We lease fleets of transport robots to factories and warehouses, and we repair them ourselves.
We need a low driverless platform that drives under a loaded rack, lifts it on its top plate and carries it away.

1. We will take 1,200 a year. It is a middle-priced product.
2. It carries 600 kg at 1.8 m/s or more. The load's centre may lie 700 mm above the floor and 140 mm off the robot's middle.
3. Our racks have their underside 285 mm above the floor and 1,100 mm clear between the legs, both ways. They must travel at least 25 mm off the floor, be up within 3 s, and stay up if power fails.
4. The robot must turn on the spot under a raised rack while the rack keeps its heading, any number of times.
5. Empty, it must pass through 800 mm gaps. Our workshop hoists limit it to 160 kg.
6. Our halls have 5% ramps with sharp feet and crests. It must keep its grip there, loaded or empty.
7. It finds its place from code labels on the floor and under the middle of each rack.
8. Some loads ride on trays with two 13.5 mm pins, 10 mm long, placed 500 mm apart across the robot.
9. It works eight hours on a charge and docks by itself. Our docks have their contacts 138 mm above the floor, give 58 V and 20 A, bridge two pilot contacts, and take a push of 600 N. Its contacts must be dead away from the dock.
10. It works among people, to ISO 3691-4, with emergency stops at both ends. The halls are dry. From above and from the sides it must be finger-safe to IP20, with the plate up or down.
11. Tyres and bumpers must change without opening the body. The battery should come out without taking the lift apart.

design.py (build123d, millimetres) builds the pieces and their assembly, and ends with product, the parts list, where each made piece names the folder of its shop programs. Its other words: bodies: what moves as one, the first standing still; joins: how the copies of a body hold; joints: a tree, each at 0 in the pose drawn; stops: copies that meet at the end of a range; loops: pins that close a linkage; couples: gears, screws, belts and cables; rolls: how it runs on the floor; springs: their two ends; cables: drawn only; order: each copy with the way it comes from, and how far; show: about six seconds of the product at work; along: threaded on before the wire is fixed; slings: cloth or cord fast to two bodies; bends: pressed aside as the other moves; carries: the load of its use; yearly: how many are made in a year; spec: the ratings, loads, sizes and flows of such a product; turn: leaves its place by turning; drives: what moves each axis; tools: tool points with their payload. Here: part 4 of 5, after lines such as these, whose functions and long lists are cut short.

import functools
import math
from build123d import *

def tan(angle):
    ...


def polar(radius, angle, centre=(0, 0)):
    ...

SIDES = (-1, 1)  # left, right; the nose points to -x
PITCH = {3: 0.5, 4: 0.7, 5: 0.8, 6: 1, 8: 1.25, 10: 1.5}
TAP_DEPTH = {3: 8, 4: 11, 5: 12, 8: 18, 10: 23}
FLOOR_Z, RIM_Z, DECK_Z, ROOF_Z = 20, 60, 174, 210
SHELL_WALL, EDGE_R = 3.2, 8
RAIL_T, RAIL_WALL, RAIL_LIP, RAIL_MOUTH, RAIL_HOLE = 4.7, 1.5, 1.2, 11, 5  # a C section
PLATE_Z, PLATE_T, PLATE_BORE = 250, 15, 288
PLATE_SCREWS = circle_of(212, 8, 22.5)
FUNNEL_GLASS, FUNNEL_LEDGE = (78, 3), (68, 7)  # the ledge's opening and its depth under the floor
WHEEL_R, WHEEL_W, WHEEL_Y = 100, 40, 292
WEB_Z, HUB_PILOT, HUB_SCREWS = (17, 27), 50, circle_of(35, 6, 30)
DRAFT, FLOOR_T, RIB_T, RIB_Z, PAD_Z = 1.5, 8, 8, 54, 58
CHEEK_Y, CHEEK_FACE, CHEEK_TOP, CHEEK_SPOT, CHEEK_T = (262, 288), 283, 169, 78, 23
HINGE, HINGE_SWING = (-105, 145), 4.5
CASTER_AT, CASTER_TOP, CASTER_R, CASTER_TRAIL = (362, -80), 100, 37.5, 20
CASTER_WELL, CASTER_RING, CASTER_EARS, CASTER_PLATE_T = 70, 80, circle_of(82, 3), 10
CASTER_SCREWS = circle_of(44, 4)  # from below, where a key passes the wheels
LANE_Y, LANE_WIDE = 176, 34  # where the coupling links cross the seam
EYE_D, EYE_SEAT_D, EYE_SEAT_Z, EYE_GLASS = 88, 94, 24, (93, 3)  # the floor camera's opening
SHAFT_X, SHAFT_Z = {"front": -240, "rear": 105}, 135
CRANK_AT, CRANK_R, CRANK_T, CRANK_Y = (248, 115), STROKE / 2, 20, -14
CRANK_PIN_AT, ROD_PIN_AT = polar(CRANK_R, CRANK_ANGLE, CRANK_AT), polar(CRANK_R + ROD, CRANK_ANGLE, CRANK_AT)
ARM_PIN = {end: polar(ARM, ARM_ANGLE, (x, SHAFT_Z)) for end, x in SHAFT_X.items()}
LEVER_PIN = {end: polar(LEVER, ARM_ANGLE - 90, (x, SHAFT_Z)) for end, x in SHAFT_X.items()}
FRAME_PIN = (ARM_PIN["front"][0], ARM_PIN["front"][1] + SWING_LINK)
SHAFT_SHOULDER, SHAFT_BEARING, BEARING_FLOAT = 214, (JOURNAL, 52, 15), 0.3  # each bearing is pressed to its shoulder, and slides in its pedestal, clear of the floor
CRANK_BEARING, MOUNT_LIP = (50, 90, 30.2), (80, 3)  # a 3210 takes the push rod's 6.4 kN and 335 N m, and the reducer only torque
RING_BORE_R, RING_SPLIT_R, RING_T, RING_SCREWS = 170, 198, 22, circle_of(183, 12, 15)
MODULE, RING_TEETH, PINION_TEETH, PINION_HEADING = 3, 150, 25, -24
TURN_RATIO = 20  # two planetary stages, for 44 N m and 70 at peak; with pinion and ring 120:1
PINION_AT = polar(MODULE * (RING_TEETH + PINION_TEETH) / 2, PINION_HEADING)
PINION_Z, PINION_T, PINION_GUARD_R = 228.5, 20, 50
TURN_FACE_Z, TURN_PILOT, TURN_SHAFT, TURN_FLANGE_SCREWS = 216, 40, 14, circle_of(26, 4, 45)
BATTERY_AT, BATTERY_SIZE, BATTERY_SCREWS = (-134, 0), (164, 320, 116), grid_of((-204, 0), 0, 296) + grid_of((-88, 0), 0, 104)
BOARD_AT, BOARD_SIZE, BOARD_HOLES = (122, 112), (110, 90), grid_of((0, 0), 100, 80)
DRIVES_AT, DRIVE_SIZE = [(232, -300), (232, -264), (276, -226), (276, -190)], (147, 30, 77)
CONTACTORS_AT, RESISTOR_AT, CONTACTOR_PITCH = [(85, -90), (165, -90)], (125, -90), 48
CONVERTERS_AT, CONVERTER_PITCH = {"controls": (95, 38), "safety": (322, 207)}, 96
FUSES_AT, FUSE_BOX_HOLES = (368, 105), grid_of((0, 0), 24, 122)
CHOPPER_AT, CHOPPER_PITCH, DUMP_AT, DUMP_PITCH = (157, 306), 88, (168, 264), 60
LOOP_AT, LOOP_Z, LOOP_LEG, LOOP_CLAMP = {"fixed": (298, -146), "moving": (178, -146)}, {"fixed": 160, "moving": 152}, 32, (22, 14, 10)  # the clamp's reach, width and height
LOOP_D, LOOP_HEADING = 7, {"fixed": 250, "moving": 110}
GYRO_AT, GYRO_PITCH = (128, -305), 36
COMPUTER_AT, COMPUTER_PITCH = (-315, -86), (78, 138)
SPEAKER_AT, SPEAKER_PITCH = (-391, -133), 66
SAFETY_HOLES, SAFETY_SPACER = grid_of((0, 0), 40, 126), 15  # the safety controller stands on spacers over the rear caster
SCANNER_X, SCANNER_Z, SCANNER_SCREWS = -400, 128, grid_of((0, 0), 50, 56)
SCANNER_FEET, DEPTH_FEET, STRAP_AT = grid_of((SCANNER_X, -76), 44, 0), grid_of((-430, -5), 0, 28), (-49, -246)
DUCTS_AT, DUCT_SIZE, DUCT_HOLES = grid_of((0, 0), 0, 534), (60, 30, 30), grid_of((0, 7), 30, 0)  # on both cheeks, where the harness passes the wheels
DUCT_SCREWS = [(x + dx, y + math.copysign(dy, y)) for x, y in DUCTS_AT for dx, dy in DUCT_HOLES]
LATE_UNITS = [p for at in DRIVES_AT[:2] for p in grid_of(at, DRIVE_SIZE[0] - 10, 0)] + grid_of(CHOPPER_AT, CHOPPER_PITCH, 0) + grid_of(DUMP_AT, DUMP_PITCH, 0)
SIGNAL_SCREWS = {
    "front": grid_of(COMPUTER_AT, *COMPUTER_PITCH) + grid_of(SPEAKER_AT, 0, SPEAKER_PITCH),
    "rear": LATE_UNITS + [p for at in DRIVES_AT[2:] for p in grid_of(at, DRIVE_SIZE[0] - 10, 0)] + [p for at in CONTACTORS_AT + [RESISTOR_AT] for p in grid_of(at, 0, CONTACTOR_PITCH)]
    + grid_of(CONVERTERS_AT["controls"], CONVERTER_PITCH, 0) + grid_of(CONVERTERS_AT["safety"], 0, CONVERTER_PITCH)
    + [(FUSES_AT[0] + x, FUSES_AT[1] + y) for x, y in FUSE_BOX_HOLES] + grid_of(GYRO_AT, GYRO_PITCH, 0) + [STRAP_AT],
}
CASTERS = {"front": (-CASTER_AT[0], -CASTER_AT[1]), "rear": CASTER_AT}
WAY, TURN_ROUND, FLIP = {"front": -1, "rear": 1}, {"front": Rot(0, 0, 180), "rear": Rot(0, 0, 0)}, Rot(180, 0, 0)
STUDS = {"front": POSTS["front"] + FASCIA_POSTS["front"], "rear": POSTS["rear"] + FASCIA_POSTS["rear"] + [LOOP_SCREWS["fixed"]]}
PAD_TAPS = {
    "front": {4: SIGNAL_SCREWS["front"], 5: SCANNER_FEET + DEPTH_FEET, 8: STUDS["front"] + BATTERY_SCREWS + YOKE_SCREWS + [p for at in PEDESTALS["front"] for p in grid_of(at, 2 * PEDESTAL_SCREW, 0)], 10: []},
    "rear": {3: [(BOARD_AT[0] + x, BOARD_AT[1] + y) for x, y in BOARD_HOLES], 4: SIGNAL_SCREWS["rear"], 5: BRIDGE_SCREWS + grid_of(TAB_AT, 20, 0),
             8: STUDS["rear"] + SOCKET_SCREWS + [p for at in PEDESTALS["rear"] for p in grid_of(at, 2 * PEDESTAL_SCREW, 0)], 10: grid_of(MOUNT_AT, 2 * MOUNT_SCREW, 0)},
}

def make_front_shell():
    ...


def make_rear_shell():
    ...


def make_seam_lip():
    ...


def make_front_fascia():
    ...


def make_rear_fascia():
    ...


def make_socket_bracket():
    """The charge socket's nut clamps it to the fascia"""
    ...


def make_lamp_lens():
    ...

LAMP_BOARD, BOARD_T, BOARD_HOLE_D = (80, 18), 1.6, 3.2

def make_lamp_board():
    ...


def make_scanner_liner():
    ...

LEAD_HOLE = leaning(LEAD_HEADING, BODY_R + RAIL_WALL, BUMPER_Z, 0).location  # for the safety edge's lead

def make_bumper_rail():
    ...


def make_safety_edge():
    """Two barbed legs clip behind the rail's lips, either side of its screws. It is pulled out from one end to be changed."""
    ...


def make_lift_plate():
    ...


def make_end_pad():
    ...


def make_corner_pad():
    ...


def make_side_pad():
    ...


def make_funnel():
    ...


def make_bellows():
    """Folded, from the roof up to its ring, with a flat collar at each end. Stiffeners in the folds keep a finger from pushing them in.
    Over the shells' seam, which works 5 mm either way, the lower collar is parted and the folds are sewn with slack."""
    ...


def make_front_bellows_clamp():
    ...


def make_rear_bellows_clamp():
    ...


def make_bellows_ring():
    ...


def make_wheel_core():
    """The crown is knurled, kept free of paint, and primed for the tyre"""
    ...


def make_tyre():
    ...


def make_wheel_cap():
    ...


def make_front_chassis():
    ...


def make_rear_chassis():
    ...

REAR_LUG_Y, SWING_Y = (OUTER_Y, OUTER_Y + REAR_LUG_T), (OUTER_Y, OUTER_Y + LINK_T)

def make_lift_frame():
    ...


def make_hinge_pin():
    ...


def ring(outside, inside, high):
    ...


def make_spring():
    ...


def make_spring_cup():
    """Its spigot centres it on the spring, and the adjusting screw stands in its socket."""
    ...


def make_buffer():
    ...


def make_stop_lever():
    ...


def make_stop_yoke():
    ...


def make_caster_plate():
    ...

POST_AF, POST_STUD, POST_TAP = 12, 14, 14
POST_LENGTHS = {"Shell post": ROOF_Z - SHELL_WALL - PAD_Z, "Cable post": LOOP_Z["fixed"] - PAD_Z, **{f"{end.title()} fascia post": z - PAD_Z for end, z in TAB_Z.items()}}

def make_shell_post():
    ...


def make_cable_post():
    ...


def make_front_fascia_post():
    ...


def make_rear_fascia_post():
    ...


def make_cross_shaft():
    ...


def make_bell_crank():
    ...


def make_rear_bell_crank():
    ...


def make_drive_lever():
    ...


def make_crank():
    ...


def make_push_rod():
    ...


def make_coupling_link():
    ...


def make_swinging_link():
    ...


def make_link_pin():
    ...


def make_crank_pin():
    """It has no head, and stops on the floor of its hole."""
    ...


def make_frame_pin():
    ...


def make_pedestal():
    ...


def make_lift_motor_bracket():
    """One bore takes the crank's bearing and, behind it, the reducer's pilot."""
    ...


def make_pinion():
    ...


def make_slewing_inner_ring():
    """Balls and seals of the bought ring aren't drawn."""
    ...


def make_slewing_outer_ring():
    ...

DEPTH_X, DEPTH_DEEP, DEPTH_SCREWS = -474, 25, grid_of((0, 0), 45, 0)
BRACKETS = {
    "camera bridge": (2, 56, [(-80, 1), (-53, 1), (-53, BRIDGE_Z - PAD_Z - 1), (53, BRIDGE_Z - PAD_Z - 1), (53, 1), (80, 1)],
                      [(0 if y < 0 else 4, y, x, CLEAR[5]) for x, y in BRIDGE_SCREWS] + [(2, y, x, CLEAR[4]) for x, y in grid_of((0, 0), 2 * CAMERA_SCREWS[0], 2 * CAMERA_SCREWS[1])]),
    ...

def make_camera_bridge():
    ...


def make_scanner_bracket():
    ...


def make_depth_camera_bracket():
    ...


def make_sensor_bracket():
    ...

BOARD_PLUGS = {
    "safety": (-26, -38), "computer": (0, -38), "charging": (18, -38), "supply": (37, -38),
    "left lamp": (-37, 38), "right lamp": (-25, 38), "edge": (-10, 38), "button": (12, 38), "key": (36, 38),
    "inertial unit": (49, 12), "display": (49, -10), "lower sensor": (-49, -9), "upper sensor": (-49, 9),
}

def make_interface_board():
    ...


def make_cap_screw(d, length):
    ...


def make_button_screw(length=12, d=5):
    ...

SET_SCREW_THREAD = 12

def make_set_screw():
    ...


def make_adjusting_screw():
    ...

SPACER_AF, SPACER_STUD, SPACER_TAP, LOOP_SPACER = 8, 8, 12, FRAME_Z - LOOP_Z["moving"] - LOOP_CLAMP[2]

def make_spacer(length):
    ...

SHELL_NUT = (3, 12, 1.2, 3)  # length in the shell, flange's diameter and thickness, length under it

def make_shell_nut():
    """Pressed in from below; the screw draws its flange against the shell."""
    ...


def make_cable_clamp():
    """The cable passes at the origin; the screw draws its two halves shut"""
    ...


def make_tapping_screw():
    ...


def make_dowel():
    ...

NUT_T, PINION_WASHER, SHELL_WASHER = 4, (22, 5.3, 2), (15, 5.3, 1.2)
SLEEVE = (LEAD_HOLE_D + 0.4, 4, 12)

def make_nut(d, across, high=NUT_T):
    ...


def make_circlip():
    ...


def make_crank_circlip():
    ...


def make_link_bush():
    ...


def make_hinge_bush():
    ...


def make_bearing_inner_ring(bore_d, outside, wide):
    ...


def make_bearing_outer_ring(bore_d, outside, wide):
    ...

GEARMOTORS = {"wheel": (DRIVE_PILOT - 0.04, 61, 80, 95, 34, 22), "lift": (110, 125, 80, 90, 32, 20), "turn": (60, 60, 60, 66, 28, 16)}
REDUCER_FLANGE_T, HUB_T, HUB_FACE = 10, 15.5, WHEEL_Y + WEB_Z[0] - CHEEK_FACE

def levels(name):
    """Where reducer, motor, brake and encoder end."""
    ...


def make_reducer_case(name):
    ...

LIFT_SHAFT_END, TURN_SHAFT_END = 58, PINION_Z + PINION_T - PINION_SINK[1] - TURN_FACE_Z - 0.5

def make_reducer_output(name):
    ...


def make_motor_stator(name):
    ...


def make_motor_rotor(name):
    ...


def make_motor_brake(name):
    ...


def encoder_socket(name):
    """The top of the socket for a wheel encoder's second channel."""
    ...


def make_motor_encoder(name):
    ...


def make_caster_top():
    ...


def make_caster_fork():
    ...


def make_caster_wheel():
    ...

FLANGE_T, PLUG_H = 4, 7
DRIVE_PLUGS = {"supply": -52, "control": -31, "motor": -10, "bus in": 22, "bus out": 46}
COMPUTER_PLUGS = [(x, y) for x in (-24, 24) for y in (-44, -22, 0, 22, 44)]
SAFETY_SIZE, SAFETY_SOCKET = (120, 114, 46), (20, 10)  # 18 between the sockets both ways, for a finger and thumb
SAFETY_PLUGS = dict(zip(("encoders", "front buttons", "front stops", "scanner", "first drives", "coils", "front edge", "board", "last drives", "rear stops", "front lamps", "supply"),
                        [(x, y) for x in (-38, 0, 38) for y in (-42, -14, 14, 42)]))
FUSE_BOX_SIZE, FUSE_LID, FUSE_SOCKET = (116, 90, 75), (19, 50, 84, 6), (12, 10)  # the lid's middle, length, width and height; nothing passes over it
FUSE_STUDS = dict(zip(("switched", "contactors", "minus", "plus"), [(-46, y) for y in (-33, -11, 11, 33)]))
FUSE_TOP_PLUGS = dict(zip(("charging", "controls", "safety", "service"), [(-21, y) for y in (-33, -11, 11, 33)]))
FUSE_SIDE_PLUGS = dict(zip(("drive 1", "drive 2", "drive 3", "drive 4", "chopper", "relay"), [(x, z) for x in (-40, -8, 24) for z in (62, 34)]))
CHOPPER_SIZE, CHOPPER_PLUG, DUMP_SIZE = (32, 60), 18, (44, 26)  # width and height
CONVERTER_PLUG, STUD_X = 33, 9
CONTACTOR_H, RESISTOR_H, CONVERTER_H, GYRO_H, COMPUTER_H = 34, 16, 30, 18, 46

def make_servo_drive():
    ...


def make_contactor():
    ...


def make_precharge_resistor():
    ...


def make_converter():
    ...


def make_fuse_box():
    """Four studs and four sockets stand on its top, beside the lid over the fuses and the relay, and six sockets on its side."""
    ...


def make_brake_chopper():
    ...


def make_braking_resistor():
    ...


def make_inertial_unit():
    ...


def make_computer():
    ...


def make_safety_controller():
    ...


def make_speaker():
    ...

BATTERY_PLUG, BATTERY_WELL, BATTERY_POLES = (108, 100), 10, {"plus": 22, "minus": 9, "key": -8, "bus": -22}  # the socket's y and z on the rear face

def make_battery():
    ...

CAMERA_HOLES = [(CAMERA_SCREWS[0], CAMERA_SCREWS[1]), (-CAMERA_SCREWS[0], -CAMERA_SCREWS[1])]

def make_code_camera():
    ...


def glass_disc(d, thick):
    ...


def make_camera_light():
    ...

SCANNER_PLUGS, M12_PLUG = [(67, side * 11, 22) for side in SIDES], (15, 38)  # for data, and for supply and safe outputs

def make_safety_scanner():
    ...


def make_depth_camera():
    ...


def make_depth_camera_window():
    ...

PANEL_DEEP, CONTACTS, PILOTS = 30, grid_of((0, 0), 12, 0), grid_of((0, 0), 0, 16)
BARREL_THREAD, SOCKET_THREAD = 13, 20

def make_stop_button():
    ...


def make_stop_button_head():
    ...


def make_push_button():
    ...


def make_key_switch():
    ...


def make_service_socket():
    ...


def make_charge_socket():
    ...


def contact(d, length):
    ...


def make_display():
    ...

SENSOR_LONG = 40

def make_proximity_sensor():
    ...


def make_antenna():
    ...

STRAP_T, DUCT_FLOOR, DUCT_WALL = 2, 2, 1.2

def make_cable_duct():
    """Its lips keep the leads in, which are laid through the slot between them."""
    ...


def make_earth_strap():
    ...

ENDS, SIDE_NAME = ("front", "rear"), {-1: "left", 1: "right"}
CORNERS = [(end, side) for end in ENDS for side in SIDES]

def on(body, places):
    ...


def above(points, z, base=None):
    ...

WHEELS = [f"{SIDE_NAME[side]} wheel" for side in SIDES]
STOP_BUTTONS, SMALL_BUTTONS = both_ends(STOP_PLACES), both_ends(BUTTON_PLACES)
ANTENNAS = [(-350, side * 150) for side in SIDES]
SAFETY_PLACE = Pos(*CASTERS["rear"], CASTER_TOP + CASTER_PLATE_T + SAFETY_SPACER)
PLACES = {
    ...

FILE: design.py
    "Bracket screw": on("front", above(SCANNER_FEET, PAD_Z + 3) + above(DEPTH_FEET, PAD_Z + 2)) + on("rear", above(PAD_TAPS["rear"][5], PAD_Z + 2)),
    "Battery": on("front", [Pos(*BATTERY_AT, PAD_Z)]),
    "Battery screw": on("front", above(BATTERY_SCREWS, PAD_Z + 10)),
    "Computer": on("front", [Pos(*COMPUTER_AT, PAD_Z)]),
    "Safety controller": on("rear", [SAFETY_PLACE]),
    "Controller spacer": on("rear", above(SAFETY_HOLES, -SAFETY_SPACER, SAFETY_PLACE)),
    "Controller screw": on("rear", above(SAFETY_HOLES, FLANGE_T, SAFETY_PLACE)),
    "Speaker": on("front", [Pos(*SPEAKER_AT, PAD_Z)]),
    "Antenna": on("front", [p * FLIP for p in above(ANTENNAS, DECK_Z - SHELL_WALL)]),
    "Servo drive": on("rear", above(DRIVES_AT, PAD_Z)),
    "Contactor": on("rear", above(CONTACTORS_AT, PAD_Z)),
    "Precharge resistor": on("rear", [Pos(*RESISTOR_AT, PAD_Z)]),
    "Converter": on("rear", [Pos(*CONVERTERS_AT["controls"], PAD_Z) * Rot(0, 0, 90), Pos(*CONVERTERS_AT["safety"], PAD_Z)]),
    "Brake chopper": on("rear", [Pos(*CHOPPER_AT, PAD_Z)]),
    "Braking resistor": on("rear", [Pos(*DUMP_AT, PAD_Z)]),
    "Fuse box": on("rear", [Pos(*FUSES_AT, PAD_Z)]),
    "Inertial unit": on("rear", [Pos(*GYRO_AT, PAD_Z) * Rot(0, 0, 90)]),
    "Earth strap": on("rear", [Pos(*STRAP_AT, PAD_Z)]),
    "Cable duct": on("rear", [Pos(x, y, CHEEK_TOP) * Rot(0, 0, 180 * (y < 0)) for x, y in DUCTS_AT]),
    "Duct screw": on("rear", above(DUCT_SCREWS, CHEEK_TOP + DUCT_FLOOR)),
    "Unit screw": [(end, Pos(*at, PAD_Z + (STRAP_T if at == STRAP_AT else FLANGE_T))) for end in ENDS for at in SIGNAL_SCREWS[end]],
    "Interface board": on("rear", [Pos(*BOARD_AT, PAD_Z)]),
    "Board screw": on("rear", above(BOARD_HOLES, PAD_Z + BOARD_T, Pos(*BOARD_AT))),
}


def placed(piece, name):
    return [place * piece for _, place in PLACES[name]]


if __name__ == "__main__":
    assembly = Compound(children=[
        *placed(make_rear_chassis(), "Rear chassis"),  # Rear chassis
        *placed(make_front_chassis(), "Front chassis"),  # Front chassis
        *placed(make_hinge_bush(), "Hinge bush"),  # Hinge bush
        *placed(make_hinge_pin(), "Hinge pin"),  # Hinge pin
        *placed(make_button_screw(), "Keeper screw"),  # Keeper screw
        *placed(make_stop_yoke(), "Stop yoke"),  # Stop yoke
        *placed(make_cap_screw(8, 30), "Yoke screw"),  # Yoke screw
        *placed(make_buffer(), "Buffer"),  # Buffer
        *placed(make_spring(), "Spring"),  # Spring
        *placed(make_stop_lever(), "Stop lever"),  # Stop lever
        *placed(make_button_screw(40, 8), "Stop lever screw"),  # Stop lever screw
        *placed(make_spring_cup(), "Spring cup"),  # Spring cup
        *placed(make_adjusting_screw(), "Adjusting screw"),  # Adjusting screw
        *placed(make_nut(8, 13, 6.8), "Adjusting nut"),  # Adjusting nut
        *placed(make_caster_plate(), "Caster plate"),  # Caster plate
        *placed(make_cap_screw(10, 30), "Caster plate screw"),  # Caster plate screw
        *placed(make_caster_top(), "Caster top"),  # Caster top
        *placed(make_cap_screw(8, 20), "Caster screw"),  # Caster screw
        *placed(make_caster_fork(), "Caster fork"),  # Caster fork
        *placed(make_caster_wheel(), "Caster wheel"),  # Caster wheel
        *placed(make_reducer_case("wheel"), "Wheel reducer case"),  # Wheel reducer case
        *placed(make_motor_stator("wheel"), "Wheel motor stator"),  # Wheel motor stator
        *placed(make_motor_brake("wheel"), "Wheel brake"),  # Wheel brake
        *placed(make_motor_encoder("wheel"), "Wheel encoder"),  # Wheel encoder
        *placed(make_reducer_output("wheel"), "Wheel reducer output"),  # Wheel reducer output
        *placed(make_motor_rotor("wheel"), "Wheel motor rotor"),  # Wheel motor rotor
        *placed(make_cap_screw(8, 25), "Wheel reducer screw"),  # Wheel reducer screw
        *placed(make_wheel_core(), "Wheel core"),  # Wheel core
        *placed(make_tyre(), "Tyre"),  # Tyre
        *placed(make_cap_screw(8, 25), "Wheel screw"),  # Wheel screw
        *placed(make_wheel_cap(), "Wheel cap"),  # Wheel cap
        *placed(make_button_screw(), "Wheel cap screw"),  # Wheel cap screw
        *placed(make_dowel(), "Dowel"),  # Dowel
        *placed(make_pedestal(), "Pedestal"),  # Pedestal
        *placed(make_cap_screw(8, 25), "Pedestal screw"),  # Pedestal screw
        *placed(make_bearing_outer_ring(*SHAFT_BEARING), "Shaft bearing outer ring"),  # Shaft bearing outer ring
        *placed(make_bearing_inner_ring(*SHAFT_BEARING), "Shaft bearing inner ring"),  # Shaft bearing inner ring
        *placed(make_cross_shaft(), "Cross shaft"),  # Cross shaft
        *placed(make_bell_crank(), "Bell crank"),  # Bell crank
        *placed(make_rear_bell_crank(), "Rear bell crank"),  # Rear bell crank
        *placed(make_drive_lever(), "Drive lever"),  # Drive lever
        *placed(make_set_screw(), "Set screw"),  # Set screw
        *placed(make_link_pin(), "Link pin"),  # Link pin
        *placed(make_crank_pin(), "Crank pin"),  # Crank pin
        *placed(make_link_bush(), "Link bush"),  # Link bush
        *placed(make_frame_pin(), "Frame pin"),  # Frame pin
        *placed(make_button_screw(), "Frame pin screw"),  # Frame pin screw
        *placed(make_circlip(), "Circlip"),  # Circlip
        *placed(make_coupling_link(), "Coupling link"),  # Coupling link
        *placed(make_swinging_link(), "Swinging link"),  # Swinging link
        *placed(make_push_rod(), "Push rod"),  # Push rod
        *placed(make_crank(), "Crank"),  # Crank
        *placed(make_bearing_inner_ring(*CRANK_BEARING), "Crank bearing inner ring"),  # Crank bearing inner ring
        *placed(make_bearing_outer_ring(*CRANK_BEARING), "Crank bearing outer ring"),  # Crank bearing outer ring
        *placed(make_crank_circlip(), "Crank circlip"),  # Crank circlip
        *placed(make_lift_motor_bracket(), "Lift motor bracket"),  # Lift motor bracket
        *placed(make_cap_screw(10, 30), "Lift bracket screw"),  # Lift bracket screw
        *placed(make_reducer_case("lift"), "Lift reducer case"),  # Lift reducer case
        *placed(make_motor_stator("lift"), "Lift motor stator"),  # Lift motor stator
        *placed(make_motor_brake("lift"), "Lift brake"),  # Lift brake
        *placed(make_motor_encoder("lift"), "Lift encoder"),  # Lift encoder
        *placed(make_reducer_output("lift"), "Lift reducer output"),  # Lift reducer output
        *placed(make_motor_rotor("lift"), "Lift motor rotor"),  # Lift motor rotor
        *placed(make_cap_screw(8, 30), "Lift reducer screw"),  # Lift reducer screw
        *placed(make_lift_frame(), "Lift frame"),  # Lift frame
        *placed(make_slewing_inner_ring(), "Slewing inner ring"),  # Slewing inner ring
        *placed(make_cap_screw(8, 25), "Slewing ring screw"),  # Slewing ring screw
        *placed(make_slewing_outer_ring(), "Slewing outer ring"),  # Slewing outer ring
        *placed(make_reducer_case("turn"), "Turn reducer case"),  # Turn reducer case
        *placed(make_motor_stator("turn"), "Turn motor stator"),  # Turn motor stator
        *placed(make_motor_brake("turn"), "Turn brake"),  # Turn brake
        *placed(make_motor_encoder("turn"), "Turn encoder"),  # Turn encoder
        *placed(make_reducer_output("turn"), "Turn reducer output"),  # Turn reducer output
        *placed(make_motor_rotor("turn"), "Turn motor rotor"),  # Turn motor rotor
        *placed(make_button_screw(16), "Turn reducer screw"),  # Turn reducer screw
        *placed(make_pinion(), "Pinion"),  # Pinion
        *placed(ring(*PINION_WASHER), "Pinion washer"),  # Pinion washer
        *placed(make_button_screw(), "Pinion screw"),  # Pinion screw
        *placed(make_funnel(), "Funnel"),  # Funnel
        *placed(glass_disc(*FUNNEL_GLASS), "Funnel glass"),  # Funnel glass
        *placed(make_button_screw(), "Funnel screw"),  # Funnel screw
        *placed(make_bellows(), "Bellows"),  # Bellows
        *placed(make_bellows_ring(), "Bellows ring"),  # Bellows ring
        *placed(make_button_screw(), "Bellows screw"),  # Bellows screw
        *placed(make_front_bellows_clamp(), "Front bellows clamp"),  # Front bellows clamp
        *placed(make_rear_bellows_clamp(), "Rear bellows clamp"),  # Rear bellows clamp
        *placed(make_shell_nut(), "Shell nut"),  # Shell nut
        *placed(make_button_screw(), "Bellows clamp screw"),  # Bellows clamp screw
        *placed(make_cable_post(), "Cable post"),  # Cable post
        *placed(make_spacer(LOOP_SPACER), "Cable spacer"),  # Cable spacer
        *placed(make_cable_clamp(), "Cable clamp"),  # Cable clamp
        *placed(make_button_screw(20), "Cable clamp screw"),  # Cable clamp screw
        *placed(make_lift_plate(), "Lift plate"),  # Lift plate
        *placed(make_dowel(), "Plate dowel"),  # Plate dowel
        *placed(make_cap_screw(8, 20), "Plate screw"),  # Plate screw
        *placed(make_end_pad(), "End pad"),  # End pad
        *placed(make_side_pad(), "Side pad"),  # Side pad
        *placed(make_corner_pad(), "Corner pad"),  # Corner pad
        *placed(make_front_shell(), "Front shell"),  # Front shell
        *placed(make_rear_shell(), "Rear shell"),  # Rear shell
        *placed(make_seam_lip(), "Seam lip"),  # Seam lip
        *placed(make_shell_post(), "Shell post"),  # Shell post
        *placed(ring(*SHELL_WASHER), "Shell washer"),  # Shell washer
        *placed(make_button_screw(16), "Shell screw"),  # Shell screw
        *placed(make_lamp_lens(), "Lamp lens"),  # Lamp lens
        *placed(make_lamp_board(), "Lamp board"),  # Lamp board
        *placed(make_tapping_screw(), "Lamp screw"),  # Lamp screw
        *placed(make_front_fascia(), "Front fascia"),  # Front fascia
        *placed(make_rear_fascia(), "Rear fascia"),  # Rear fascia
        *placed(make_button_screw(), "Fascia screw"),  # Fascia screw
        *placed(make_front_fascia_post(), "Front fascia post"),  # Front fascia post
        *placed(make_rear_fascia_post(), "Rear fascia post"),  # Rear fascia post
        *placed(make_button_screw(), "Fascia tab screw"),  # Fascia tab screw
        *placed(make_socket_bracket(), "Socket bracket"),  # Socket bracket
        *placed(make_cap_screw(8, 25), "Socket bracket screw"),  # Socket bracket screw
        *placed(make_stop_button(), "Stop button"),  # Stop button
        *placed(make_stop_button_head(), "Stop button head"),  # Stop button head
        *placed(make_push_button(), "Push button"),  # Push button
        *placed(make_key_switch(), "Key switch"),  # Key switch
        *placed(make_display(), "Display"),  # Display
        *placed(make_charge_socket(), "Charge socket"),  # Charge socket
        *placed(contact(7, 9), "Charge contact"),  # Charge contact
        *placed(contact(3, 6), "Pilot contact"),  # Pilot contact
        *placed(make_service_socket(), "Service socket"),  # Service socket
        *placed(make_nut(22, 27), "Panel nut"),  # Panel nut
        *placed(make_nut(16, 19), "Button nut"),  # Button nut
        *placed(make_bumper_rail(), "Bumper rail"),  # Bumper rail
        *placed(make_button_screw(10, 4), "Rail screw"),  # Rail screw
        *placed(ring(*SLEEVE), "Lead grommet"),  # Lead grommet
        *placed(make_safety_edge(), "Safety edge"),  # Safety edge
        *placed(make_scanner_bracket(), "Scanner bracket"),  # Scanner bracket
        *placed(make_scanner_liner(), "Scanner liner"),  # Scanner liner
        *placed(make_safety_scanner(), "Safety scanner"),  # Safety scanner
        *placed(make_button_screw(), "Scanner screw"),  # Scanner screw
        *placed(make_depth_camera_bracket(), "Depth camera bracket"),  # Depth camera bracket
        *placed(make_depth_camera(), "Depth camera"),  # Depth camera
        *placed(make_depth_camera_window(), "Depth camera window"),  # Depth camera window
        *placed(make_cap_screw(3, 8), "Depth camera screw"),  # Depth camera screw
        *placed(glass_disc(*EYE_GLASS), "Floor glass"),  # Floor glass
        *placed(make_camera_bridge(), "Camera bridge"),  # Camera bridge
        *placed(make_code_camera(), "Code camera"),  # Code camera
        *placed(make_camera_light(), "Camera light"),  # Camera light
        *placed(make_cap_screw(4, 12), "Code camera screw"),  # Code camera screw
        *placed(make_sensor_bracket(), "Sensor bracket"),  # Sensor bracket
        *placed(make_proximity_sensor(), "Proximity sensor"),  # Proximity sensor
        *placed(make_nut(8, 13), "Sensor nut"),  # Sensor nut
        *placed(make_button_screw(), "Bracket screw"),  # Bracket screw
        *placed(make_battery(), "Battery"),  # Battery
        *placed(make_cap_screw(8, 25), "Battery screw"),  # Battery screw
        *placed(make_computer(), "Computer"),  # Computer
        *placed(make_safety_controller(), "Safety controller"),  # Safety controller
        *placed(make_spacer(SAFETY_SPACER), "Controller spacer"),  # Controller spacer
        *placed(make_button_screw(), "Controller screw"),  # Controller screw
        *placed(make_speaker(), "Speaker"),  # Speaker
        *placed(make_antenna(), "Antenna"),  # Antenna
        *placed(make_servo_drive(), "Servo drive"),  # Servo drive
        *placed(make_contactor(), "Contactor"),  # Contactor
        *placed(make_precharge_resistor(), "Precharge resistor"),  # Precharge resistor
        *placed(make_converter(), "Converter"),  # Converter
        *placed(make_brake_chopper(), "Brake chopper"),  # Brake chopper
        *placed(make_braking_resistor(), "Braking resistor"),  # Braking resistor
        *placed(make_fuse_box(), "Fuse box"),  # Fuse box
        *placed(make_inertial_unit(), "Inertial unit"),  # Inertial unit
        *placed(make_earth_strap(), "Earth strap"),  # Earth strap
        *placed(make_cable_duct(), "Cable duct"),  # Cable duct
        *placed(make_cap_screw(4, 12), "Duct screw"),  # Duct screw
        *placed(make_cap_screw(4, 12), "Unit screw"),  # Unit screw
        *placed(make_interface_board(), "Interface board"),  # Interface board
        *placed(make_cap_screw(3, 8), "Board screw"),  # Board screw
    ])


# The product

UP, DOWN, FORWARD, BACK, LEFT, RIGHT = [0, 0, 1], [0, 0, -1], [-1, 0, 0], [1, 0, 0], [0, -1, 0], [0, 1, 0]
OUT = {"front": FORWARD, "rear": BACK, -1: LEFT, 1: RIGHT}


def copies(name, *bodies):
    return [f"{name}-{k}" for k, (body, _) in enumerate(PLACES[name], 1) if body in bodies or not bodies]


def entry(copy):
    name, number = copy.rsplit("-", 1)
    return PLACES[name][int(number) - 1]


def nearest(copy, *names):
    """The copy among these whose origin is closest, on the same body."""
    body, place = entry(copy)
    return min((c for name in names for c in copies(name, body)), key=lambda c: (entry(c)[1].position - place.position).length)


def xyz(at, y=0):
    return [at[0], y, at[1]]


def threads(d, points, z0, z1, male=False, pitch=None):
    return [{"male": male, "d": d, "pitch": pitch or PITCH[d], "from": [x, y, z0], "to": [x, y, z1]} for x, y in points]


def made(material, finish, **more):
    return {"material": material, "finish": finish, **more}


def bought(name, grams, finish="black plastic", **more):
    return {"bought": name, "grams": grams, "finish": finish, **more}


def gearmotor_pieces(name, unit, grams, case_threads=(), output_threads=()):
    parts = {"reducer case": "aluminium", "reducer output": "steel", "motor stator": "black paint", "motor rotor": "steel", "brake": "black paint", "encoder": "black plastic"}
    tapped_holes = {"reducer case": case_threads, "reducer output": output_threads}
    return {f"{name} {part}": bought(unit, mass, finish, threads=list(tapped_holes.get(part, ()))) for (part, finish), mass in zip(parts.items(), grams)}


ZINC, BLACK, SHELL_COLOUR, RUBBER = "zinc steel", "#1b1b1d plastic", "#eeeeeb plastic", "#2a2a2c rubber"
MADE = {
    **{f"{end.title()} chassis": made("aluminium A356", "aluminium", threads=threads(8, STUDS[end], PAD_Z, PAD_Z - TAP_DEPTH[8])) for end in ENDS},
    **{f"{end.title()} shell": made("ABS", SHELL_COLOUR) for end in ENDS},
    **{f"{end.title()} fascia": made("PC-ABS", BLACK) for end in ENDS},
    **{name: made("structural steel S355", ZINC) for name in ("Bell crank", "Rear bell crank", "Drive lever", "Coupling link", "Swinging link", "Push rod", "Stop lever", "Stop yoke")},
    "Caster plate": made("structural steel S355", ZINC, threads=threads(5, SAFETY_HOLES, CASTER_PLATE_T, 0) + threads(8, CASTER_SCREWS, 0, CASTER_PLATE_T)),
    **{name: made("case-hardening steel 16MnCr5", "steel") for name in ("Hinge pin", "Frame pin", "Link pin", "Crank pin", "Pinion")},
    **{name: made("steel C45", "blackened steel") for name in ("Cross shaft", "Crank")},
    **{name: made("aluminium 6061-T6", "aluminium") for name in ("Pedestal", "Lift motor bracket", "Socket bracket")},
    **{name.capitalize(): made("steel DC01", ZINC) for name in BRACKETS},
    **{name: made("rubber NBR", RUBBER) for name in ("End pad", "Side pad", "Corner pad", "Buffer", "Seam lip")},
    **{name: made("ABS", BLACK) for name in ("Wheel cap", "Funnel", "Scanner liner")},
    "Lift frame": made("aluminium A356", "black paint"),
    "Lift plate": made("aluminium 6061-T6", "#303033 paint"),
    "Wheel core": made("aluminium 6061-T6", "#ff5800 paint"),
    "Tyre": made("TPU", "#1b1b1d rubber"),  # polyurethane of 95 Shore A; the loaded robot flattens its 7 mm tread by 0.5
    "Bellows ring": made("aluminium 5052-H32", "black anodised aluminium"),
    "Spring": made("spring steel", "steel"),
    "Spring cup": made("free-cutting steel 11SMnPb30", ZINC),
    **{name: made("aluminium 6061-T6", "aluminium", threads=threads(8, [(0, 0)], 0, -POST_STUD, True)) for name in POST_LENGTHS},
    **{f"{end.title()} bellows clamp": made("aluminium 5052-H32", "#eeeeeb paint") for end in ENDS},
    "Bumper rail": made("aluminium 6063-T6", "black paint"),
    "Lamp lens": made("PC", "white plastic"),
    "Lamp board": made("FR4", "white"),
    "Interface board": made("FR4", "green"),
}
STANDARD = {
    "ISO4762 M3x8": ("Depth camera screw", "Board screw"),
    "ISO4762 M4x12": ("Code camera screw", "Unit screw", "Duct screw"),
    "ISO4762 M8x20": ("Caster screw", "Plate screw"),
    "ISO4762 M8x30": ("Yoke screw", "Lift reducer screw"),
    "ISO4762 M8x25": ("Wheel reducer screw", "Wheel screw", "Pedestal screw", "Slewing ring screw", "Battery screw", "Socket bracket screw"),
    "ISO4762 M10x30": ("Caster plate screw", "Lift bracket screw"),
    "ISO7380 M4x10": ("Rail screw",),
    "ISO7380 M5x12": ("Keeper screw", "Wheel cap screw", "Pinion screw", "Funnel screw", "Fascia screw", "Fascia tab screw", "Scanner screw", "Bracket screw", "Frame pin screw", "Bellows screw",
                      "Bellows clamp screw", "Controller screw"),
    "ISO7380 M5x16": ("Turn reducer screw", "Shell screw"),
    "ISO7380 M5x20": ("Cable clamp screw",),
    "ISO7380 M8x40": ("Stop lever screw",),
    "ISO4026 M8x50": ("Adjusting screw",),
    "ISO4032 M8": ("Adjusting nut",),
    "ISO4035 M8x1": ("Sensor nut",),
    "ISO2338 6x16": ("Dowel", "Plate dowel"),
    "TAPPING 2.9x9.5": ("Lamp screw",),
    "BEARING 6205": ("Shaft bearing outer ring", "Shaft bearing inner ring"),
}
# The floor shakes every screw. They come with a dry patch to DIN 267-28, which doesn't harm plastics; the posts' studs get liquid thread lock.
LOCKED = ("ISO4762", "ISO7380")
SCREW_FINISH = {**dict.fromkeys(("Wheel cap screw", "Funnel screw", "Plate screw"), "blackened steel"), **dict.fromkeys(("Shell screw", "Bellows clamp screw"), ZINC)}
CASTER = "twin-wheel swivel caster 75 mm, polyurethane, 500 kg"
SLEWING_RING = "four-point slewing ring bearing 340 x 456 x 26, sealed, 150 outer teeth of module 3"
STOP_BUTTON = "emergency stop button 22 mm, two NC contacts, 24 V 3 A"
CODE_CAMERA = "code reading camera 24 V 5 W with ring light"
DEPTH_CAMERA = "depth camera 5 V 2 W, 0.3 to 5 m"
CHARGE_SOCKET = "charging contact block 58 V 20 A, two poles and two pilots that make last and break first"
CRANK_BALLS = "double row angular contact ball bearing 3210-2RS, 50 x 90 x 30.2"
BARREL_22, BARREL_16 = (threads(d, [(0, 0)], 0, -BARREL_THREAD, True, 1) for d in (22, 16))
BOUGHT = {
    **gearmotor_pieces("Wheel", "servo gearmotor 48 V 750 W 2.4 N m 3000 rpm with planetary reducer 15:1 for 450 kg wheel load, holding brake 3.2 N m and dual encoder with a socket for the safety channel", (2300, 1200, 1800, 600, 600, 150),
                       output_threads=threads(8, HUB_SCREWS, HUB_FACE, HUB_FACE - HUB_T)),
    **gearmotor_pieces("Lift", "servo gearmotor 48 V 600 W 1.9 N m 3000 rpm with planetary reducer 200:1, holding brake 2.4 N m and absolute encoder", (5200, 1000, 1600, 500, 550, 150)),
    **gearmotor_pieces("Turn", f"servo gearmotor 48 V 400 W 1.27 N m 3000 rpm, 4000 rpm at most, with planetary reducer {TURN_RATIO}:1, holding brake 2 N m and multi-turn absolute encoder", (750, 130, 850, 250, 320, 100),
                       threads(5, TURN_FLANGE_SCREWS, 0, -10), threads(5, [(0, 0)], TURN_SHAFT_END, TURN_SHAFT_END - 14)),
    "Caster top": bought(CASTER, 780, ZINC),
    "Caster fork": bought(CASTER, 650, ZINC),
    "Caster wheel": bought(CASTER, 240, "#3a3a3c plastic"),
    "Slewing inner ring": bought(SLEWING_RING, 5400, "steel", material="alloy steel 42CrMo4"),
    "Slewing outer ring": bought(SLEWING_RING, 5900, "steel", material="alloy steel 42CrMo4", threads=threads(8, PLATE_SCREWS, RING_T, 0)),
    "Hinge bush": bought("flanged plain bush 25 x 28 x 21.5, PTFE-lined bronze", 25, "bronze", material="phosphor bronze"),
    "Link bush": bought("flanged plain bush 20 x 23 x 16.5, PTFE-lined bronze", 16, "bronze", material="phosphor bronze"),
    "Circlip": bought("circlip DIN 471 20 x 1.2", 1.3, "blackened steel", material="spring steel"),
    "Crank circlip": bought("circlip DIN 471 50 x 2", 10, "blackened steel", material="spring steel"),
    "Crank bearing inner ring": bought(CRANK_BALLS, 300, "steel", material="bearing steel 100Cr6"),
    "Crank bearing outer ring": bought(CRANK_BALLS, 380, "steel", material="bearing steel 100Cr6"),
    "Set screw": bought("set screw with dog point ISO 4028 M8 x 16, with locking patch", 4, "blackened steel", material="alloy steel 42CrMo4", threads=threads(8, [(0, 0)], 0, -SET_SCREW_THREAD, True)),
    "Bellows": bought("folding bellows of coated fabric with PVC stiffeners for a 60 mm stroke, with a hook-and-loop upper collar and a punched lower one", 210, "black fabric", material="fabric"),
    "Shell nut": bought("flanged press-in nut M5 for plastics, knurled", 2, ZINC, material="mild steel S235", threads=threads(5, [(0, 0)], SHELL_NUT[0], -SHELL_NUT[2] - SHELL_NUT[3])),
    **{name: bought(f"hexagon spacer M5 x {length}, male and female", grams, ZINC, material="free-cutting steel 11SMnPb30",
                    threads=threads(5, [(0, 0)], 0, -SPACER_STUD, True) + threads(5, [(0, 0)], length, length - SPACER_TAP))
       for name, length, grams in (("Controller spacer", SAFETY_SPACER, 6), ("Cable spacer", LOOP_SPACER, 17))},
    "Cable clamp": bought("strain relief clamp for a 7 mm cable, polyamide", 4, material="PA6"),
    "Shell washer": bought("washer ISO 7093 5.3 x 15 x 1.2", 1.4, ZINC, material="mild steel S235"),
    "Lead grommet": bought("rubber grommet sleeve 4 x 6.4 x 12", 0.3, RUBBER, material="rubber CR"),
    "Pinion washer": bought("shaft end washer 5.3 x 22 x 2", 5.5, ZINC, material="mild steel S235"),
    "Panel nut": bought("panel nut M22 x 1", 7, "nickel", threads=threads(22, [(0, 0)], 0, NUT_T, pitch=1)),
    "Button nut": bought("panel nut M16 x 1", 4, "nickel", threads=threads(16, [(0, 0)], 0, NUT_T, pitch=1)),
    "Stop button": bought(STOP_BUTTON, 40, "#e8b400 plastic", threads=BARREL_22),
    "Stop button head": bought(STOP_BUTTON, 10, "#e01b14 plastic"),
    "Push button": bought("push button 16 mm, stainless, 24 V 1 A", 18, "stainless steel", threads=BARREL_16),
    "Key switch": bought("key switch 16 mm, two poles, 24 V 1 A", 24, "stainless steel", threads=BARREL_16),
    "Display": bought("status display 3.2 inch, 24 V 2 W, 22 mm panel mount", 90, threads=BARREL_22),
    "Charge socket": bought(CHARGE_SOCKET, 50, threads=threads(22, [(0, 0)], 0, -SOCKET_THREAD, True, 1)),
    "Charge contact": bought(CHARGE_SOCKET, 3, "copper"),
    "Pilot contact": bought(CHARGE_SOCKET, 0.4, "copper"),
    "Service socket": bought("panel socket M12 L-coded 63 V 16 A, touch-proof, with flap", 20, threads=BARREL_16),
    "Safety edge": bought("safety edge, EPDM switching profile 18 x 8 with a clip-in foot for a C-rail, 4 mm overtravel, 24 V, four wires", 150, "#161617 rubber", material="rubber EPDM"),
    "Safety scanner": bought("safety laser scanner 24 V 4 W, 275 degrees, 5 m field", 670, "#19191b plastic", threads=threads(5, SCANNER_SCREWS, 0, 10)),
    "Depth camera": bought(DEPTH_CAMERA, 70, "aluminium", threads=threads(3, DEPTH_SCREWS, 0, 8)),
    "Depth camera window": bought(DEPTH_CAMERA, 5, "#101012 plastic"),
    "Code camera": bought(CODE_CAMERA, 210, threads=threads(4, [(-x, y) for x, y in CAMERA_HOLES], 0, 5)),
    "Floor glass": bought("glass disc 93 x 3, toughened, anti-reflection coated", 51, "clear", material="glass"),
    "Funnel glass": bought("glass disc 78 x 3, toughened, anti-reflection coated", 36, "clear", material="glass"),
    "Camera light": bought(CODE_CAMERA, 10, "#2c2c30 plastic"),
    "Proximity sensor": bought("inductive proximity sensor M8 x 1, 24 V, 2 mm on steel and aluminium alike", 15, "nickel", threads=threads(8, [(0, 0)], 0, 6 - SENSOR_LONG, True, 1)),
    "Battery": bought("lithium-ion NMC battery 48 V 33 Ah with management board, main switch, thermistor, main fuse 100 A, keyed plug and carrying strap", 9000, "#2d3a55 paint"),
    "Computer": bought("navigation computer 24 V 25 W, fanless, with WLAN radio and CAN", 900, "#55585c paint"),
    "Safety controller": bought("programmable safety controller 24 V 4 W, two channels, PL e, with safe speed and direction from two encoders, short-circuit-proof outputs and coded sockets", 650, "#e8c400 plastic"),
    "Servo drive": bought("servo drive 24 to 60 V, 20 A rated, 60 A peak, CAN, 24 V logic supply, quick stop, two-channel safe torque off with safe brake output, brake release input", 420, "#3c3f44 paint"),
    "Contactor": bought("DC contactor 60 V 100 A with mirror contact, coil 24 V 3 W with varistor", 190),
    "Precharge resistor": bought("wire-wound resistor 22 ohm 50 W in aluminium case", 45, "aluminium"),
    "Converter": bought("DC converter 48 V to 24 V 150 W, short-circuit-proof", 260, "aluminium"),
    "Brake chopper": bought("brake chopper 48 V, switching at 57 V, 40 A, with overload monitor", 190, "#3c3f44 paint"),
    "Braking resistor": bought("braking resistor 1.5 ohm 100 W in aluminium case, 2.5 kJ a stop, with thermal switch", 160, "aluminium"),
    "Fuse box": bought("fuse box 58 V with a lid, fuses 80 A, 25 A, 15 A and 5 A, charging relay 30 A with 24 V coil, and blocking diode for the service input", 620),
    "Inertial unit": bought("inertial measuring unit 24 V 0.5 W", 45, "#b33a2a paint"),
    "Speaker": bought("speaker 8 ohm 5 W", 110),
    "Antenna": bought("WLAN antenna, self-adhesive", 10),
    "Earth strap": bought("antistatic strap, conductive rubber", 5, RUBBER, material="rubber NBR"),
    "Cable duct": bought("wiring duct 30 x 30 with retaining lips, 60 long", 12, "#8a8d91 plastic", material="PVC"),
}


def hinge(name, carrier, body, at, axis, **more):
    return {"name": name, "type": "hinge", "on": carrier, "moves": body, "at": list(at), "axis": axis, **more}


JOINTS = [
    hinge("chassis hinge", "rear", "front", xyz(HINGE), RIGHT, range=[-HINGE_SWING, HINGE_SWING]),
    *[hinge(body, "rear", body, (0, side * WHEEL_Y, WHEEL_R), LEFT) for side, wheel in zip(SIDES, WHEELS) for body in (wheel, f"{wheel} rotor")],
    *[hinge(f"{end} caster", end, f"{end} caster", (*CASTERS[end], CASTER_TOP), UP) for end in ENDS],
    *[hinge(body, f"{end} caster", body, (CASTERS[end][0] + CASTER_TRAIL, CASTERS[end][1], CASTER_R), LEFT) for (end, _), (body, _) in zip(CORNERS, PLACES["Caster wheel"])],
    hinge("lift", "rear", "crank", xyz(CRANK_AT), LEFT, range=[0, 180], after={"chassis hinge": 0}),
    hinge("lift rotor", "rear", "lift rotor", xyz(CRANK_AT), LEFT),
    hinge("crank pin", "crank", "push rod", xyz(CRANK_PIN_AT, CRANK_Y), LEFT),
    *[hinge(f"{end} shaft", end, f"{end} shaft", (SHAFT_X[end], 0, SHAFT_Z), LEFT) for end in ENDS],
    *[hinge(f"{SIDE_NAME[side]} coupling link", "rear shaft", f"{SIDE_NAME[side]} coupling link", xyz(LEVER_PIN["rear"], side * LANE_Y), LEFT) for side in SIDES],
    *[hinge(f"{SIDE_NAME[side]} swinging link", "front shaft", f"{SIDE_NAME[side]} swinging link", xyz(ARM_PIN["front"], side * sum(SWING_Y) / 2), LEFT) for side in SIDES],
    hinge("frame pivot", "rear shaft", "lift frame", xyz(ARM_PIN["rear"]), LEFT),
    hinge("turn", "lift frame", "plate", (0, 0, PLATE_Z), UP),
    *[hinge(body, "lift frame", body, (*PINION_AT, PINION_Z), UP) for body in ("pinion", "turn rotor")],
]
LOOPS = [
    {"between": ["push rod", "rear shaft"], "at": xyz(ROD_PIN_AT, CRANK_Y), "axis": LEFT},
    *[{"between": [f"{SIDE_NAME[side]} coupling link", "front shaft"], "at": xyz(LEVER_PIN["front"], side * LANE_Y), "axis": LEFT} for side in SIDES],
    *[{"between": [f"{SIDE_NAME[side]} swinging link", "lift frame"], "at": xyz(FRAME_PIN, side * sum(SWING_Y) / 2), "axis": LEFT} for side in SIDES],
]
COUPLES = [
    *[{"follows": f"{wheel} rotor", "drive": wheel, "ratio": 15, "between": [f"Wheel motor rotor-{k}", f"Wheel reducer output-{k}"], "unit": True} for k, wheel in enumerate(WHEELS, 1)],
    {"follows": "lift rotor", "drive": "lift", "ratio": 200, "between": ["Lift motor rotor-1", "Lift reducer output-1"], "unit": True},
    {"follows": "pinion", "drive": "turn", "ratio": -RING_TEETH / PINION_TEETH, "between": ["Pinion-1", "Slewing outer ring-1"]},
    {"follows": "turn rotor", "drive": "pinion", "ratio": TURN_RATIO, "between": ["Turn motor rotor-1", "Turn reducer output-1"], "unit": True},
]
# The turn motor's 1.27 N m give the plate 120 through 120:1 at 80%. Its drive holds the peak to 2.9 of the motor's 3.8 N m, which is 49 at the pinion and 280 at the plate.
# Its brake holds 240. Loaded, the plate turns at up to 150 degrees a second, the motor's rated speed; empty at 200, which is 4000 rpm.
DRIVES = [
    *[{"joint": wheel, "by": [f"Wheel motor stator-{k}", f"Wheel motor rotor-{k}"], "rated": 30, "peak": 90, "speed": 1200, "brake": True} for k, wheel in enumerate(WHEELS, 1)],
    {"joint": "lift", "by": ["Lift motor stator-1", "Lift motor rotor-1"], "rated": 280, "peak": 450, "speed": 90, "brake": True},
    {"joint": "turn", "by": ["Turn motor stator-1", "Turn motor rotor-1"], "rated": 120, "peak": 280, "speed": 200, "brake": True},
]


def joined(how, name, *others):
    return [[copy, nearest(copy, *others), how] for copy in copies(name)]


CHASSIS, SHELLS, LINK_NAMES = ("Front chassis", "Rear chassis"), ("Front shell", "Rear shell"), ("Coupling link", "Swinging link", "Push rod")
LEVER_NAMES = ("Bell crank", "Rear bell crank", "Drive lever")
JOINS = [
    *joined("press", "Hinge bush", *CHASSIS),
    *joined("press", "Dowel", *CHASSIS),
    *joined("press", "Plate dowel", "Slewing outer ring"),
    *joined("press", "Crank bearing outer ring", "Lift motor bracket"),
    *joined("press", "Crank bearing inner ring", "Crank"),
    *joined("press", "Shaft bearing inner ring", "Cross shaft"),
    *joined("press", "Link pin", *LEVER_NAMES, "Lift frame"),
    *joined("press", "Crank pin", "Crank"),
    *joined("press", "Link bush", *LINK_NAMES, "Rear bell crank"),
    *joined("press", "Lead grommet", *CHASSIS),
    *joined("press", "Shell nut", *SHELLS),
    *[join for name in ("Charge contact", "Pilot contact") for join in joined("press", name, "Charge socket")],  # by the block's maker
    *joined("snap", "Circlip", "Link pin", "Crank pin"),
    *joined("snap", "Crank circlip", "Crank"),
    *joined("overmould", "Tyre", "Wheel core"),
    *joined("glue", "Lamp lens", *SHELLS),
    *joined("glue", "Antenna", *SHELLS),
    *joined("glue", "Seam lip", *SHELLS),
    *joined("glue", "Floor glass", *CHASSIS),  # bedded in silicone
    *joined("glue", "Funnel glass", "Funnel"),
    *joined("glue", "Buffer", "Stop yoke"),
    ["Bellows-1", "Bellows ring-1", "glue"],  # its lower collar lies under the two clamps
    *joined("snap", "Safety edge", "Bumper rail"),
    *[join for name in ("End pad", "Side pad", "Corner pad") for join in joined("glue", name, "Lift plate")],
]


def put(names, way=UP, travel=250):
    return [{"put": list(names), "from": way, "travel": travel}]


def along(names, travel, sense=1):
    """Each copy comes along its own z axis; those that share a direction share a step."""
    ways = {}
    for copy in names:
        ways.setdefault(tuple(round(sense * v, 4) + 0 for v in Plane(entry(copy)[1]).z_dir), []).append(copy)
    return [step for way, same in ways.items() for step in put(same, list(way), travel)]


def thread_in(name, *moves):
    """Straight moves, from the copy's place outward."""
    return [{"put": [name], "path": [list(move) for move in moves]}]


def aside(name, steps, way=UP, travel=250, moves=None):
    return [{"group": name, "steps": steps}] + (thread_in(f"@{name}", *moves) if moves else put([f"@{name}"], way, travel))


def first(*names):
    return [{"put": list(names)}]


def unit(name, k=1):
    return [f"{name} {part}-{k}" for part in ("reducer case", "reducer output", "motor stator", "motor rotor", "brake", "encoder")]


def belonging(name, host, *rivals):
    """The copies of a piece that sit on this host."""
    return [c for c in copies(name, entry(host)[0]) if nearest(c, host.rsplit("-", 1)[0], *rivals) == host]


def bushed(host, *moves):
    return aside(host.lower(), first(host) + along(copies("Link bush", entry(host)[0]), 25), moves=moves)

def lever_steps(host, way, travel):
    steps = first(host) + along(belonging("Link pin", host, *LEVER_NAMES), 50, -1) + along(belonging("Link bush", host, *LEVER_NAMES), 25)
    return aside(host.lower(), steps, way, travel) + along(belonging("Set screw", host, *LEVER_NAMES), 24)


def shaft_steps(end):
    steps = first(*copies("Cross shaft", f"{end} shaft")) + (lever_steps("Drive lever-1", LEFT, 260) if end == "rear" else [])
    for side, crank in zip(SIDES, copies("Rear bell crank" if end == "rear" else "Bell crank")):
        k = CORNERS.index((end, side)) + 1
        steps += lever_steps(crank, OUT[side], 80)
        steps += put([f"Shaft bearing inner ring-{k}", f"Shaft bearing outer ring-{k}"], OUT[side], 30) + put([f"Pedestal-{k}"], OUT[side], 30)
    return steps


def stop_steps(k, side):
    """Yoke, spring and lever on one side of the hinge. The lever slides in over the free spring and its cup; the adjusting screw loads the spring afterwards."""
    yoke = aside(f"stop yoke-{k}", first(f"Stop yoke-{k}") + put(copies("Buffer")[k - 1 :: 2], BACK, 70))
    spring = put([f"Spring-{k}"]) + put([f"Spring cup-{k}"])
    return yoke + put(copies("Yoke screw")[2 * k - 2 : 2 * k]) + spring + thread_in(f"Stop lever-{k}", (0, 0, 2), (0, side * 30, 0), RISE)


def caster_steps(end):
    wheels = [f"{end} caster {side} wheel" for side in SIDE_NAME.values()]
    caster = first(*copies("Caster top", end), *copies("Caster fork", f"{end} caster"), *copies("Caster wheel", *wheels))
    return aside(f"{end} caster", caster + put(copies("Caster plate", end), UP, 20) + put(copies("Caster screw", end), DOWN, 30)) + put(copies("Caster plate screw", end))


def fascia_steps(end):
    steps = first(f"{end.title()} fascia-1")
    for k, (body, _) in enumerate(STOP_BUTTONS, 1):
        steps += along([f"Stop button-{k}", f"Stop button head-{k}"], 45) if body == end else []
    steps += along(copies("Push button", end) + copies("Key switch", end) + copies("Service socket", end) + copies("Display", end), 45)
    steps += along(copies("Charge socket", end) + copies("Charge contact", end) + copies("Pilot contact", end), 45)
    steps += along([nut for nut in copies("Panel nut", end) if nut != SOCKET_NUT] + copies("Button nut", end), 35, -1)
    screws = put(copies("Fascia screw", end)) + put(copies("Fascia tab screw", end))
    return aside(f"{end} fascia", steps, OUT[end], 160) + screws + (thread_in(SOCKET_NUT, (-22, 0, 0), RISE) if end == "rear" else [])


def shell_steps(end):
    steps = first(f"{end.title()} shell-1")
    for lens in copies("Lamp lens", end):
        lamp = first(lens) + along(belonging("Lamp board", lens), 15, -1) + along(belonging("Lamp screw", lens), 15)
        steps += aside(lens.lower(), lamp, along([lens], 0, -1)[0]["from"], 40)
    steps += put(copies("Antenna", end) + copies("Seam lip", end) + copies("Shell nut", end), DOWN, 150)
    return aside(f"{end} shell", steps)


def bumper_steps(end):
    return put(copies("Bumper rail", end), OUT[end], 400) + along(copies("Rail screw", end) + copies("Lead grommet", end), 20) + put(copies("Safety edge", end), OUT[end], 400)


def wheel_steps(k, side):
    wheel = WHEELS[k - 1]
    # The tyre's polyurethane sets round the core in a mould.
    return (aside(wheel, first(f"Wheel core-{k}") + [{"put": [f"Tyre-{k}"], "in_place": "poured"}], OUT[side], 60) + put(copies("Wheel screw", wheel), OUT[side], 40)
            + put([f"Wheel cap-{k}"], OUT[side], 20) + put(copies("Wheel cap screw", wheel), OUT[side], 30))


def one_by_one(*names):
    return [step for name in names for step in put(copies(name))]


def frame_joint_steps(k, side):
    """Swinging link and circlips in front, and a pin from outside at the rear, tie one side of the lift frame to its bell cranks."""
    clips = thread_in(CLIPS[4 + k], (0, side * 8, 0), RISE) + thread_in(CLIPS[6 + k], (0, side * 8, 0), RISE)
    return bushed(f"Swinging link-{k + 1}", (0, side * 22, 0), RISE) + clips + put([f"Frame pin-{k + 1}"], OUT[side], 130)


CLIPS, RISE, SOCKET_NUT = copies("Circlip"), (0, 0, 250), copies("Panel nut")[-1]
LATE_SCREWS = copies("Unit screw", "rear")[: len(LATE_UNITS)]  # the wheels' drives, the chopper and its resistor stand in the way of the frame pins, and follow them
ORDER = (
    first("Rear chassis-1")
    + aside("front half", first("Front chassis-1") + along(copies("Hinge bush"), 30), FORWARD, 120)
    + along(copies("Hinge pin"), 60) + along(copies("Keeper screw"), 20)
    + one_by_one("Floor glass", "Dowel") + [step for k, side in enumerate(SIDES, 1) for step in stop_steps(k, side)] + one_by_one("Stop lever screw", "Adjusting screw", "Adjusting nut")
    + caster_steps("front") + caster_steps("rear")
    + put(copies("Servo drive")[2:]) + one_by_one("Contactor", "Precharge resistor", "Converter", "Fuse box", "Inertial unit", "Computer", "Speaker", "Earth strap")
    + put([screw for screw in copies("Unit screw") if screw not in LATE_SCREWS]) + one_by_one("Interface board", "Board screw", "Cable duct", "Duct screw")
    + one_by_one("Cable post", "Socket bracket", "Socket bracket screw", "Controller spacer", "Safety controller", "Controller screw") + put(["Cable clamp-1"]) + put(["Cable clamp screw-1"])
    + aside("code cameras", first("Camera bridge-1") + put(["Code camera-1", "Camera light-1"], UP, 20) + put(["Code camera-2", "Camera light-2"], DOWN, 100) + along(copies("Code camera screw"), 20))
    + aside("depth camera", first("Depth camera bracket-1") + put(["Depth camera-1", "Depth camera window-1"], FORWARD, 20) + put(copies("Depth camera screw"), BACK, 15), moves=[(0, 0, 5), (-120, 0, 0)])
    + put(copies("Bracket screw")[2:-2])
    + aside("scanner", first("Scanner bracket-1") + put(["Scanner liner-1"], UP, 20) + put(["Safety scanner-1"], UP, 60) + put(copies("Scanner screw"), DOWN, 20))
    + put(copies("Bracket screw")[:2])
    + aside("lift shafts", aside("front shaft", shaft_steps("front")) + aside("rear shaft", shaft_steps("rear"))
            + bushed("Coupling link-1", (0, 30, 0), (0, 0, -100)) + bushed("Coupling link-2", (0, -30, 0), (0, 0, -100)) + along(CLIPS[:4], 10))
    + one_by_one("Pedestal screw")
    + aside("lift drive", first("Lift motor bracket-1") + put(["Crank bearing inner ring-1", "Crank bearing outer ring-1"], RIGHT, 50)
            + aside("crank", first("Crank-1") + along(["Crank pin-1"], 30), LEFT, 60) + put(["Crank circlip-1"], RIGHT, 20) + put(unit("Lift"), RIGHT, 80) + along(copies("Lift reducer screw"), 45))
    + one_by_one("Lift bracket screw") + bushed("Push rod-1", (0, -22, 0), (45, 0, 25), RISE)
    + thread_in(CLIPS[8], (0, -8, 0), (45, 0, 0), RISE) + thread_in(CLIPS[9], (0, -8, 0), RISE)
    + [step for k, side in enumerate(SIDES, 1) for step in put(unit("Wheel", k), OUT[side], 280)] + along(copies("Wheel reducer screw"), 35)
    + aside("end sensors", first("Sensor bracket-1") + put(copies("Sensor nut")[:2], RIGHT, 20) + put(copies("Proximity sensor", "rear"), LEFT, 50) + put(copies("Sensor nut")[2:4], LEFT, 30))
    + put(copies("Bracket screw")[-2:]) + one_by_one("Battery", "Battery screw")
    + aside("lift frame", first("Lift frame-1") + along(copies("Link pin", "lift frame"), 50, -1)
            + aside("slewing ring", first("Slewing outer ring-1", "Slewing inner ring-1") + put(copies("Plate dowel"), UP, 20), UP, 40) + put(copies("Slewing ring screw"), UP, 40)
            + put(unit("Turn"), DOWN, 60) + put(copies("Turn reducer screw"), UP, 40) + one_by_one("Pinion", "Pinion washer", "Pinion screw")
            + put(["Cable spacer-1"], DOWN, 60) + put(["Cable clamp-2"], DOWN, 60) + put(["Cable clamp screw-2"], DOWN, 60)
            + put(copies("Proximity sensor", "lift frame"), UP, 60) + put(copies("Sensor nut", "lift frame"), UP, 40))
    + [step for k, side in enumerate(SIDES) for step in frame_joint_steps(k, side)] + along(copies("Frame pin screw"), 20)
    + thread_in("Servo drive-2", (0, 0, 10), (0, -10, 0), RISE) + put(["Servo drive-1"])
    + thread_in("Braking resistor-1", (0, 0, 10), (0, 20, 0), RISE) + put(["Brake chopper-1"]) + put(LATE_SCREWS)
    + one_by_one("Shell post", "Front fascia post", "Rear fascia post")
    + [step for steps in (fascia_steps, bumper_steps, shell_steps) for end in ENDS for step in steps(end)]
    + [step for k, side in enumerate(SIDES, 1) for step in wheel_steps(k, side)]
    + one_by_one("Bellows", "Front bellows clamp", "Rear bellows clamp", "Shell washer", "Shell screw", "Bellows clamp screw", "Bellows ring", "Bellows screw")
    + one_by_one("Lift plate", "Plate screw", "Funnel", "Funnel glass", "Funnel screw", "End pad", "Side pad", "Corner pad")
)


def terminal(copy, x, y, z):
    body, place = entry(copy)
    return body, (place * Pos(x, y, z)).position


def drive_plug(k, name, x=0):
    return terminal(f"Servo drive-{k}", DRIVE_PLUGS[name] + x, 0, DRIVE_SIZE[2] + PLUG_H)


def motor_plug(copy):
    name = copy.split()[0].lower()
    return terminal(copy, 0, GEARMOTORS[name][2] / 2 + 6, levels(name)[1] + 30)


def encoder_plug(k):
    return terminal(f"Wheel encoder-{k}", *encoder_socket("wheel"))


def battery_plug(pole):
    return terminal("Battery-1", BATTERY_SIZE[0] / 2 - BATTERY_WELL + PLUG_H, BATTERY_PLUG[0] + BATTERY_POLES[pole], BATTERY_PLUG[1])


def fuse_plug(name):
    _, width, high = FUSE_BOX_SIZE
    if name in FUSE_SIDE_PLUGS:
        x, z = FUSE_SIDE_PLUGS[name]
        return terminal("Fuse box-1", x, -width / 2 - PLUG_H, z)
    return terminal("Fuse box-1", *(FUSE_STUDS | FUSE_TOP_PLUGS)[name], high + PLUG_H)


def converter_plug(k, side):
    return terminal(f"Converter-{k}", 0, side * CONVERTER_PLUG, CONVERTER_H + PLUG_H)


def chopper_plug(side):
    return terminal("Brake chopper-1", side * CHOPPER_PLUG, 0, CHOPPER_SIZE[1] + PLUG_H)


def dump_plug():
    return terminal("Braking resistor-1", -CHOPPER_PLUG, 0, DUMP_SIZE[1] + PLUG_H)


def stud(k, side, heading):
    """The end of a ring lug, which points this way from its stud."""
    return terminal(f"Contactor-{k}", *polar(5, heading, (side * STUD_X, 0)), CONTACTOR_H + 4)


def resistor_lug(side):
    return terminal("Precharge resistor-1", 0, side * 14, RESISTOR_H + PLUG_H)


def coil(k):
    return terminal(f"Contactor-{k}", 0, 17, 22)


def board_plug(name):
    return terminal("Interface board-1", *BOARD_PLUGS[name], BOARD_T)


def computer_plug(k, y=0):
    return terminal("Computer-1", COMPUTER_PLUGS[k][0], COMPUTER_PLUGS[k][1] + y, COMPUTER_H + PLUG_H)


def safety_plug(name, x=0):
    return terminal("Safety controller-1", SAFETY_PLUGS[name][0] + x, SAFETY_PLUGS[name][1], SAFETY_SIZE[2] + PLUG_H)


def scanner_plug(k):
    x, y, z = SCANNER_PLUGS[k]
    return terminal("Safety scanner-1", x + M12_PLUG[1], y, z)


def back_of(copy, deep=PANEL_DEEP, y=0):
    return terminal(copy, 0, y, -deep)


def edge_lead(end):
    return end, (TURN_ROUND[end] * LEAD_HOLE * Pos(0, 0, RAIL_T - RAIL_WALL)).position


def cable(d, finish, start, corners, end):
    """Straight runs and bends of a little over three diameters' radius. Between the halves, each point goes with its side of the hinge."""
    path = [start[1], *map(Vector, corners), end[1]]
    ways = [(b - a).normalized() for a, b in zip(path, path[1:])]
    carrier = lambda point: start[0] if start[0] == end[0] else "front" if point.X < HINGE[0] else "rear"
    through = [(start[0], path[0], ways[0])]
    for corner, before, after in zip(path[1:], ways, ways[1:]):
        run = 3.15 * d * tan(before.get_angle(after) / 2)
        through += [(carrier(point), point, way) for point, way in ((corner - before * run, before), (corner + after * run, after))]
    through.append((end[0], path[-1], ways[-1]))
    return {"d": d, "finish": finish, "through": [[body, [round(v, 2) for v in point], [round(v, 3) for v in way]] for body, point, way in through]}


def lift_loop():
    """The turn motor's cable: up from its drive, down through the fixed clamp, round the free loop, up through the frame's clamp and over to the motor."""
    (x0, y), (x1, _), high = LOOP_AT["fixed"], LOOP_AT["moving"], LOOP_CLAMP[2]
    turn = LOOP_Z["fixed"] - LOOP_LEG

    def arch(body, start, end, z):
        """Up from one point, over a half circle that springs at z, and down to another."""
        span = Vector(end.X - start.X, end.Y - start.Y)
        crown = Vector(start.X, start.Y, z + span.length / 2) + span / 2
        stops = [(start, UP), ((start.X, start.Y, z), UP), (crown, span.normalized()), ((end.X, end.Y, z), DOWN), (end, DOWN)]
        return [(body, point, way) for point, way in stops]

    fixed = arch("rear", drive_plug(4, "motor")[1], Vector(x0, y, LOOP_Z["fixed"]), LOOP_Z["fixed"] + high)
    moving = arch("lift frame", Vector(x1, y, LOOP_Z["moving"]), motor_plug("Turn motor stator-1")[1], LOOP_Z["moving"] + high)
    loop = [("rear", (x0, y, turn), DOWN), ("rear", ((x0 + x1) / 2, y, turn - (x0 - x1) / 2), FORWARD), ("lift frame", (x1, y, turn), UP)]
    return {"d": LOOP_D, "finish": MOTOR, "through": [[body, [round(v, 2) for v in point], [round(v, 3) for v in way]] for body, point, way in fixed + loop + moving]}
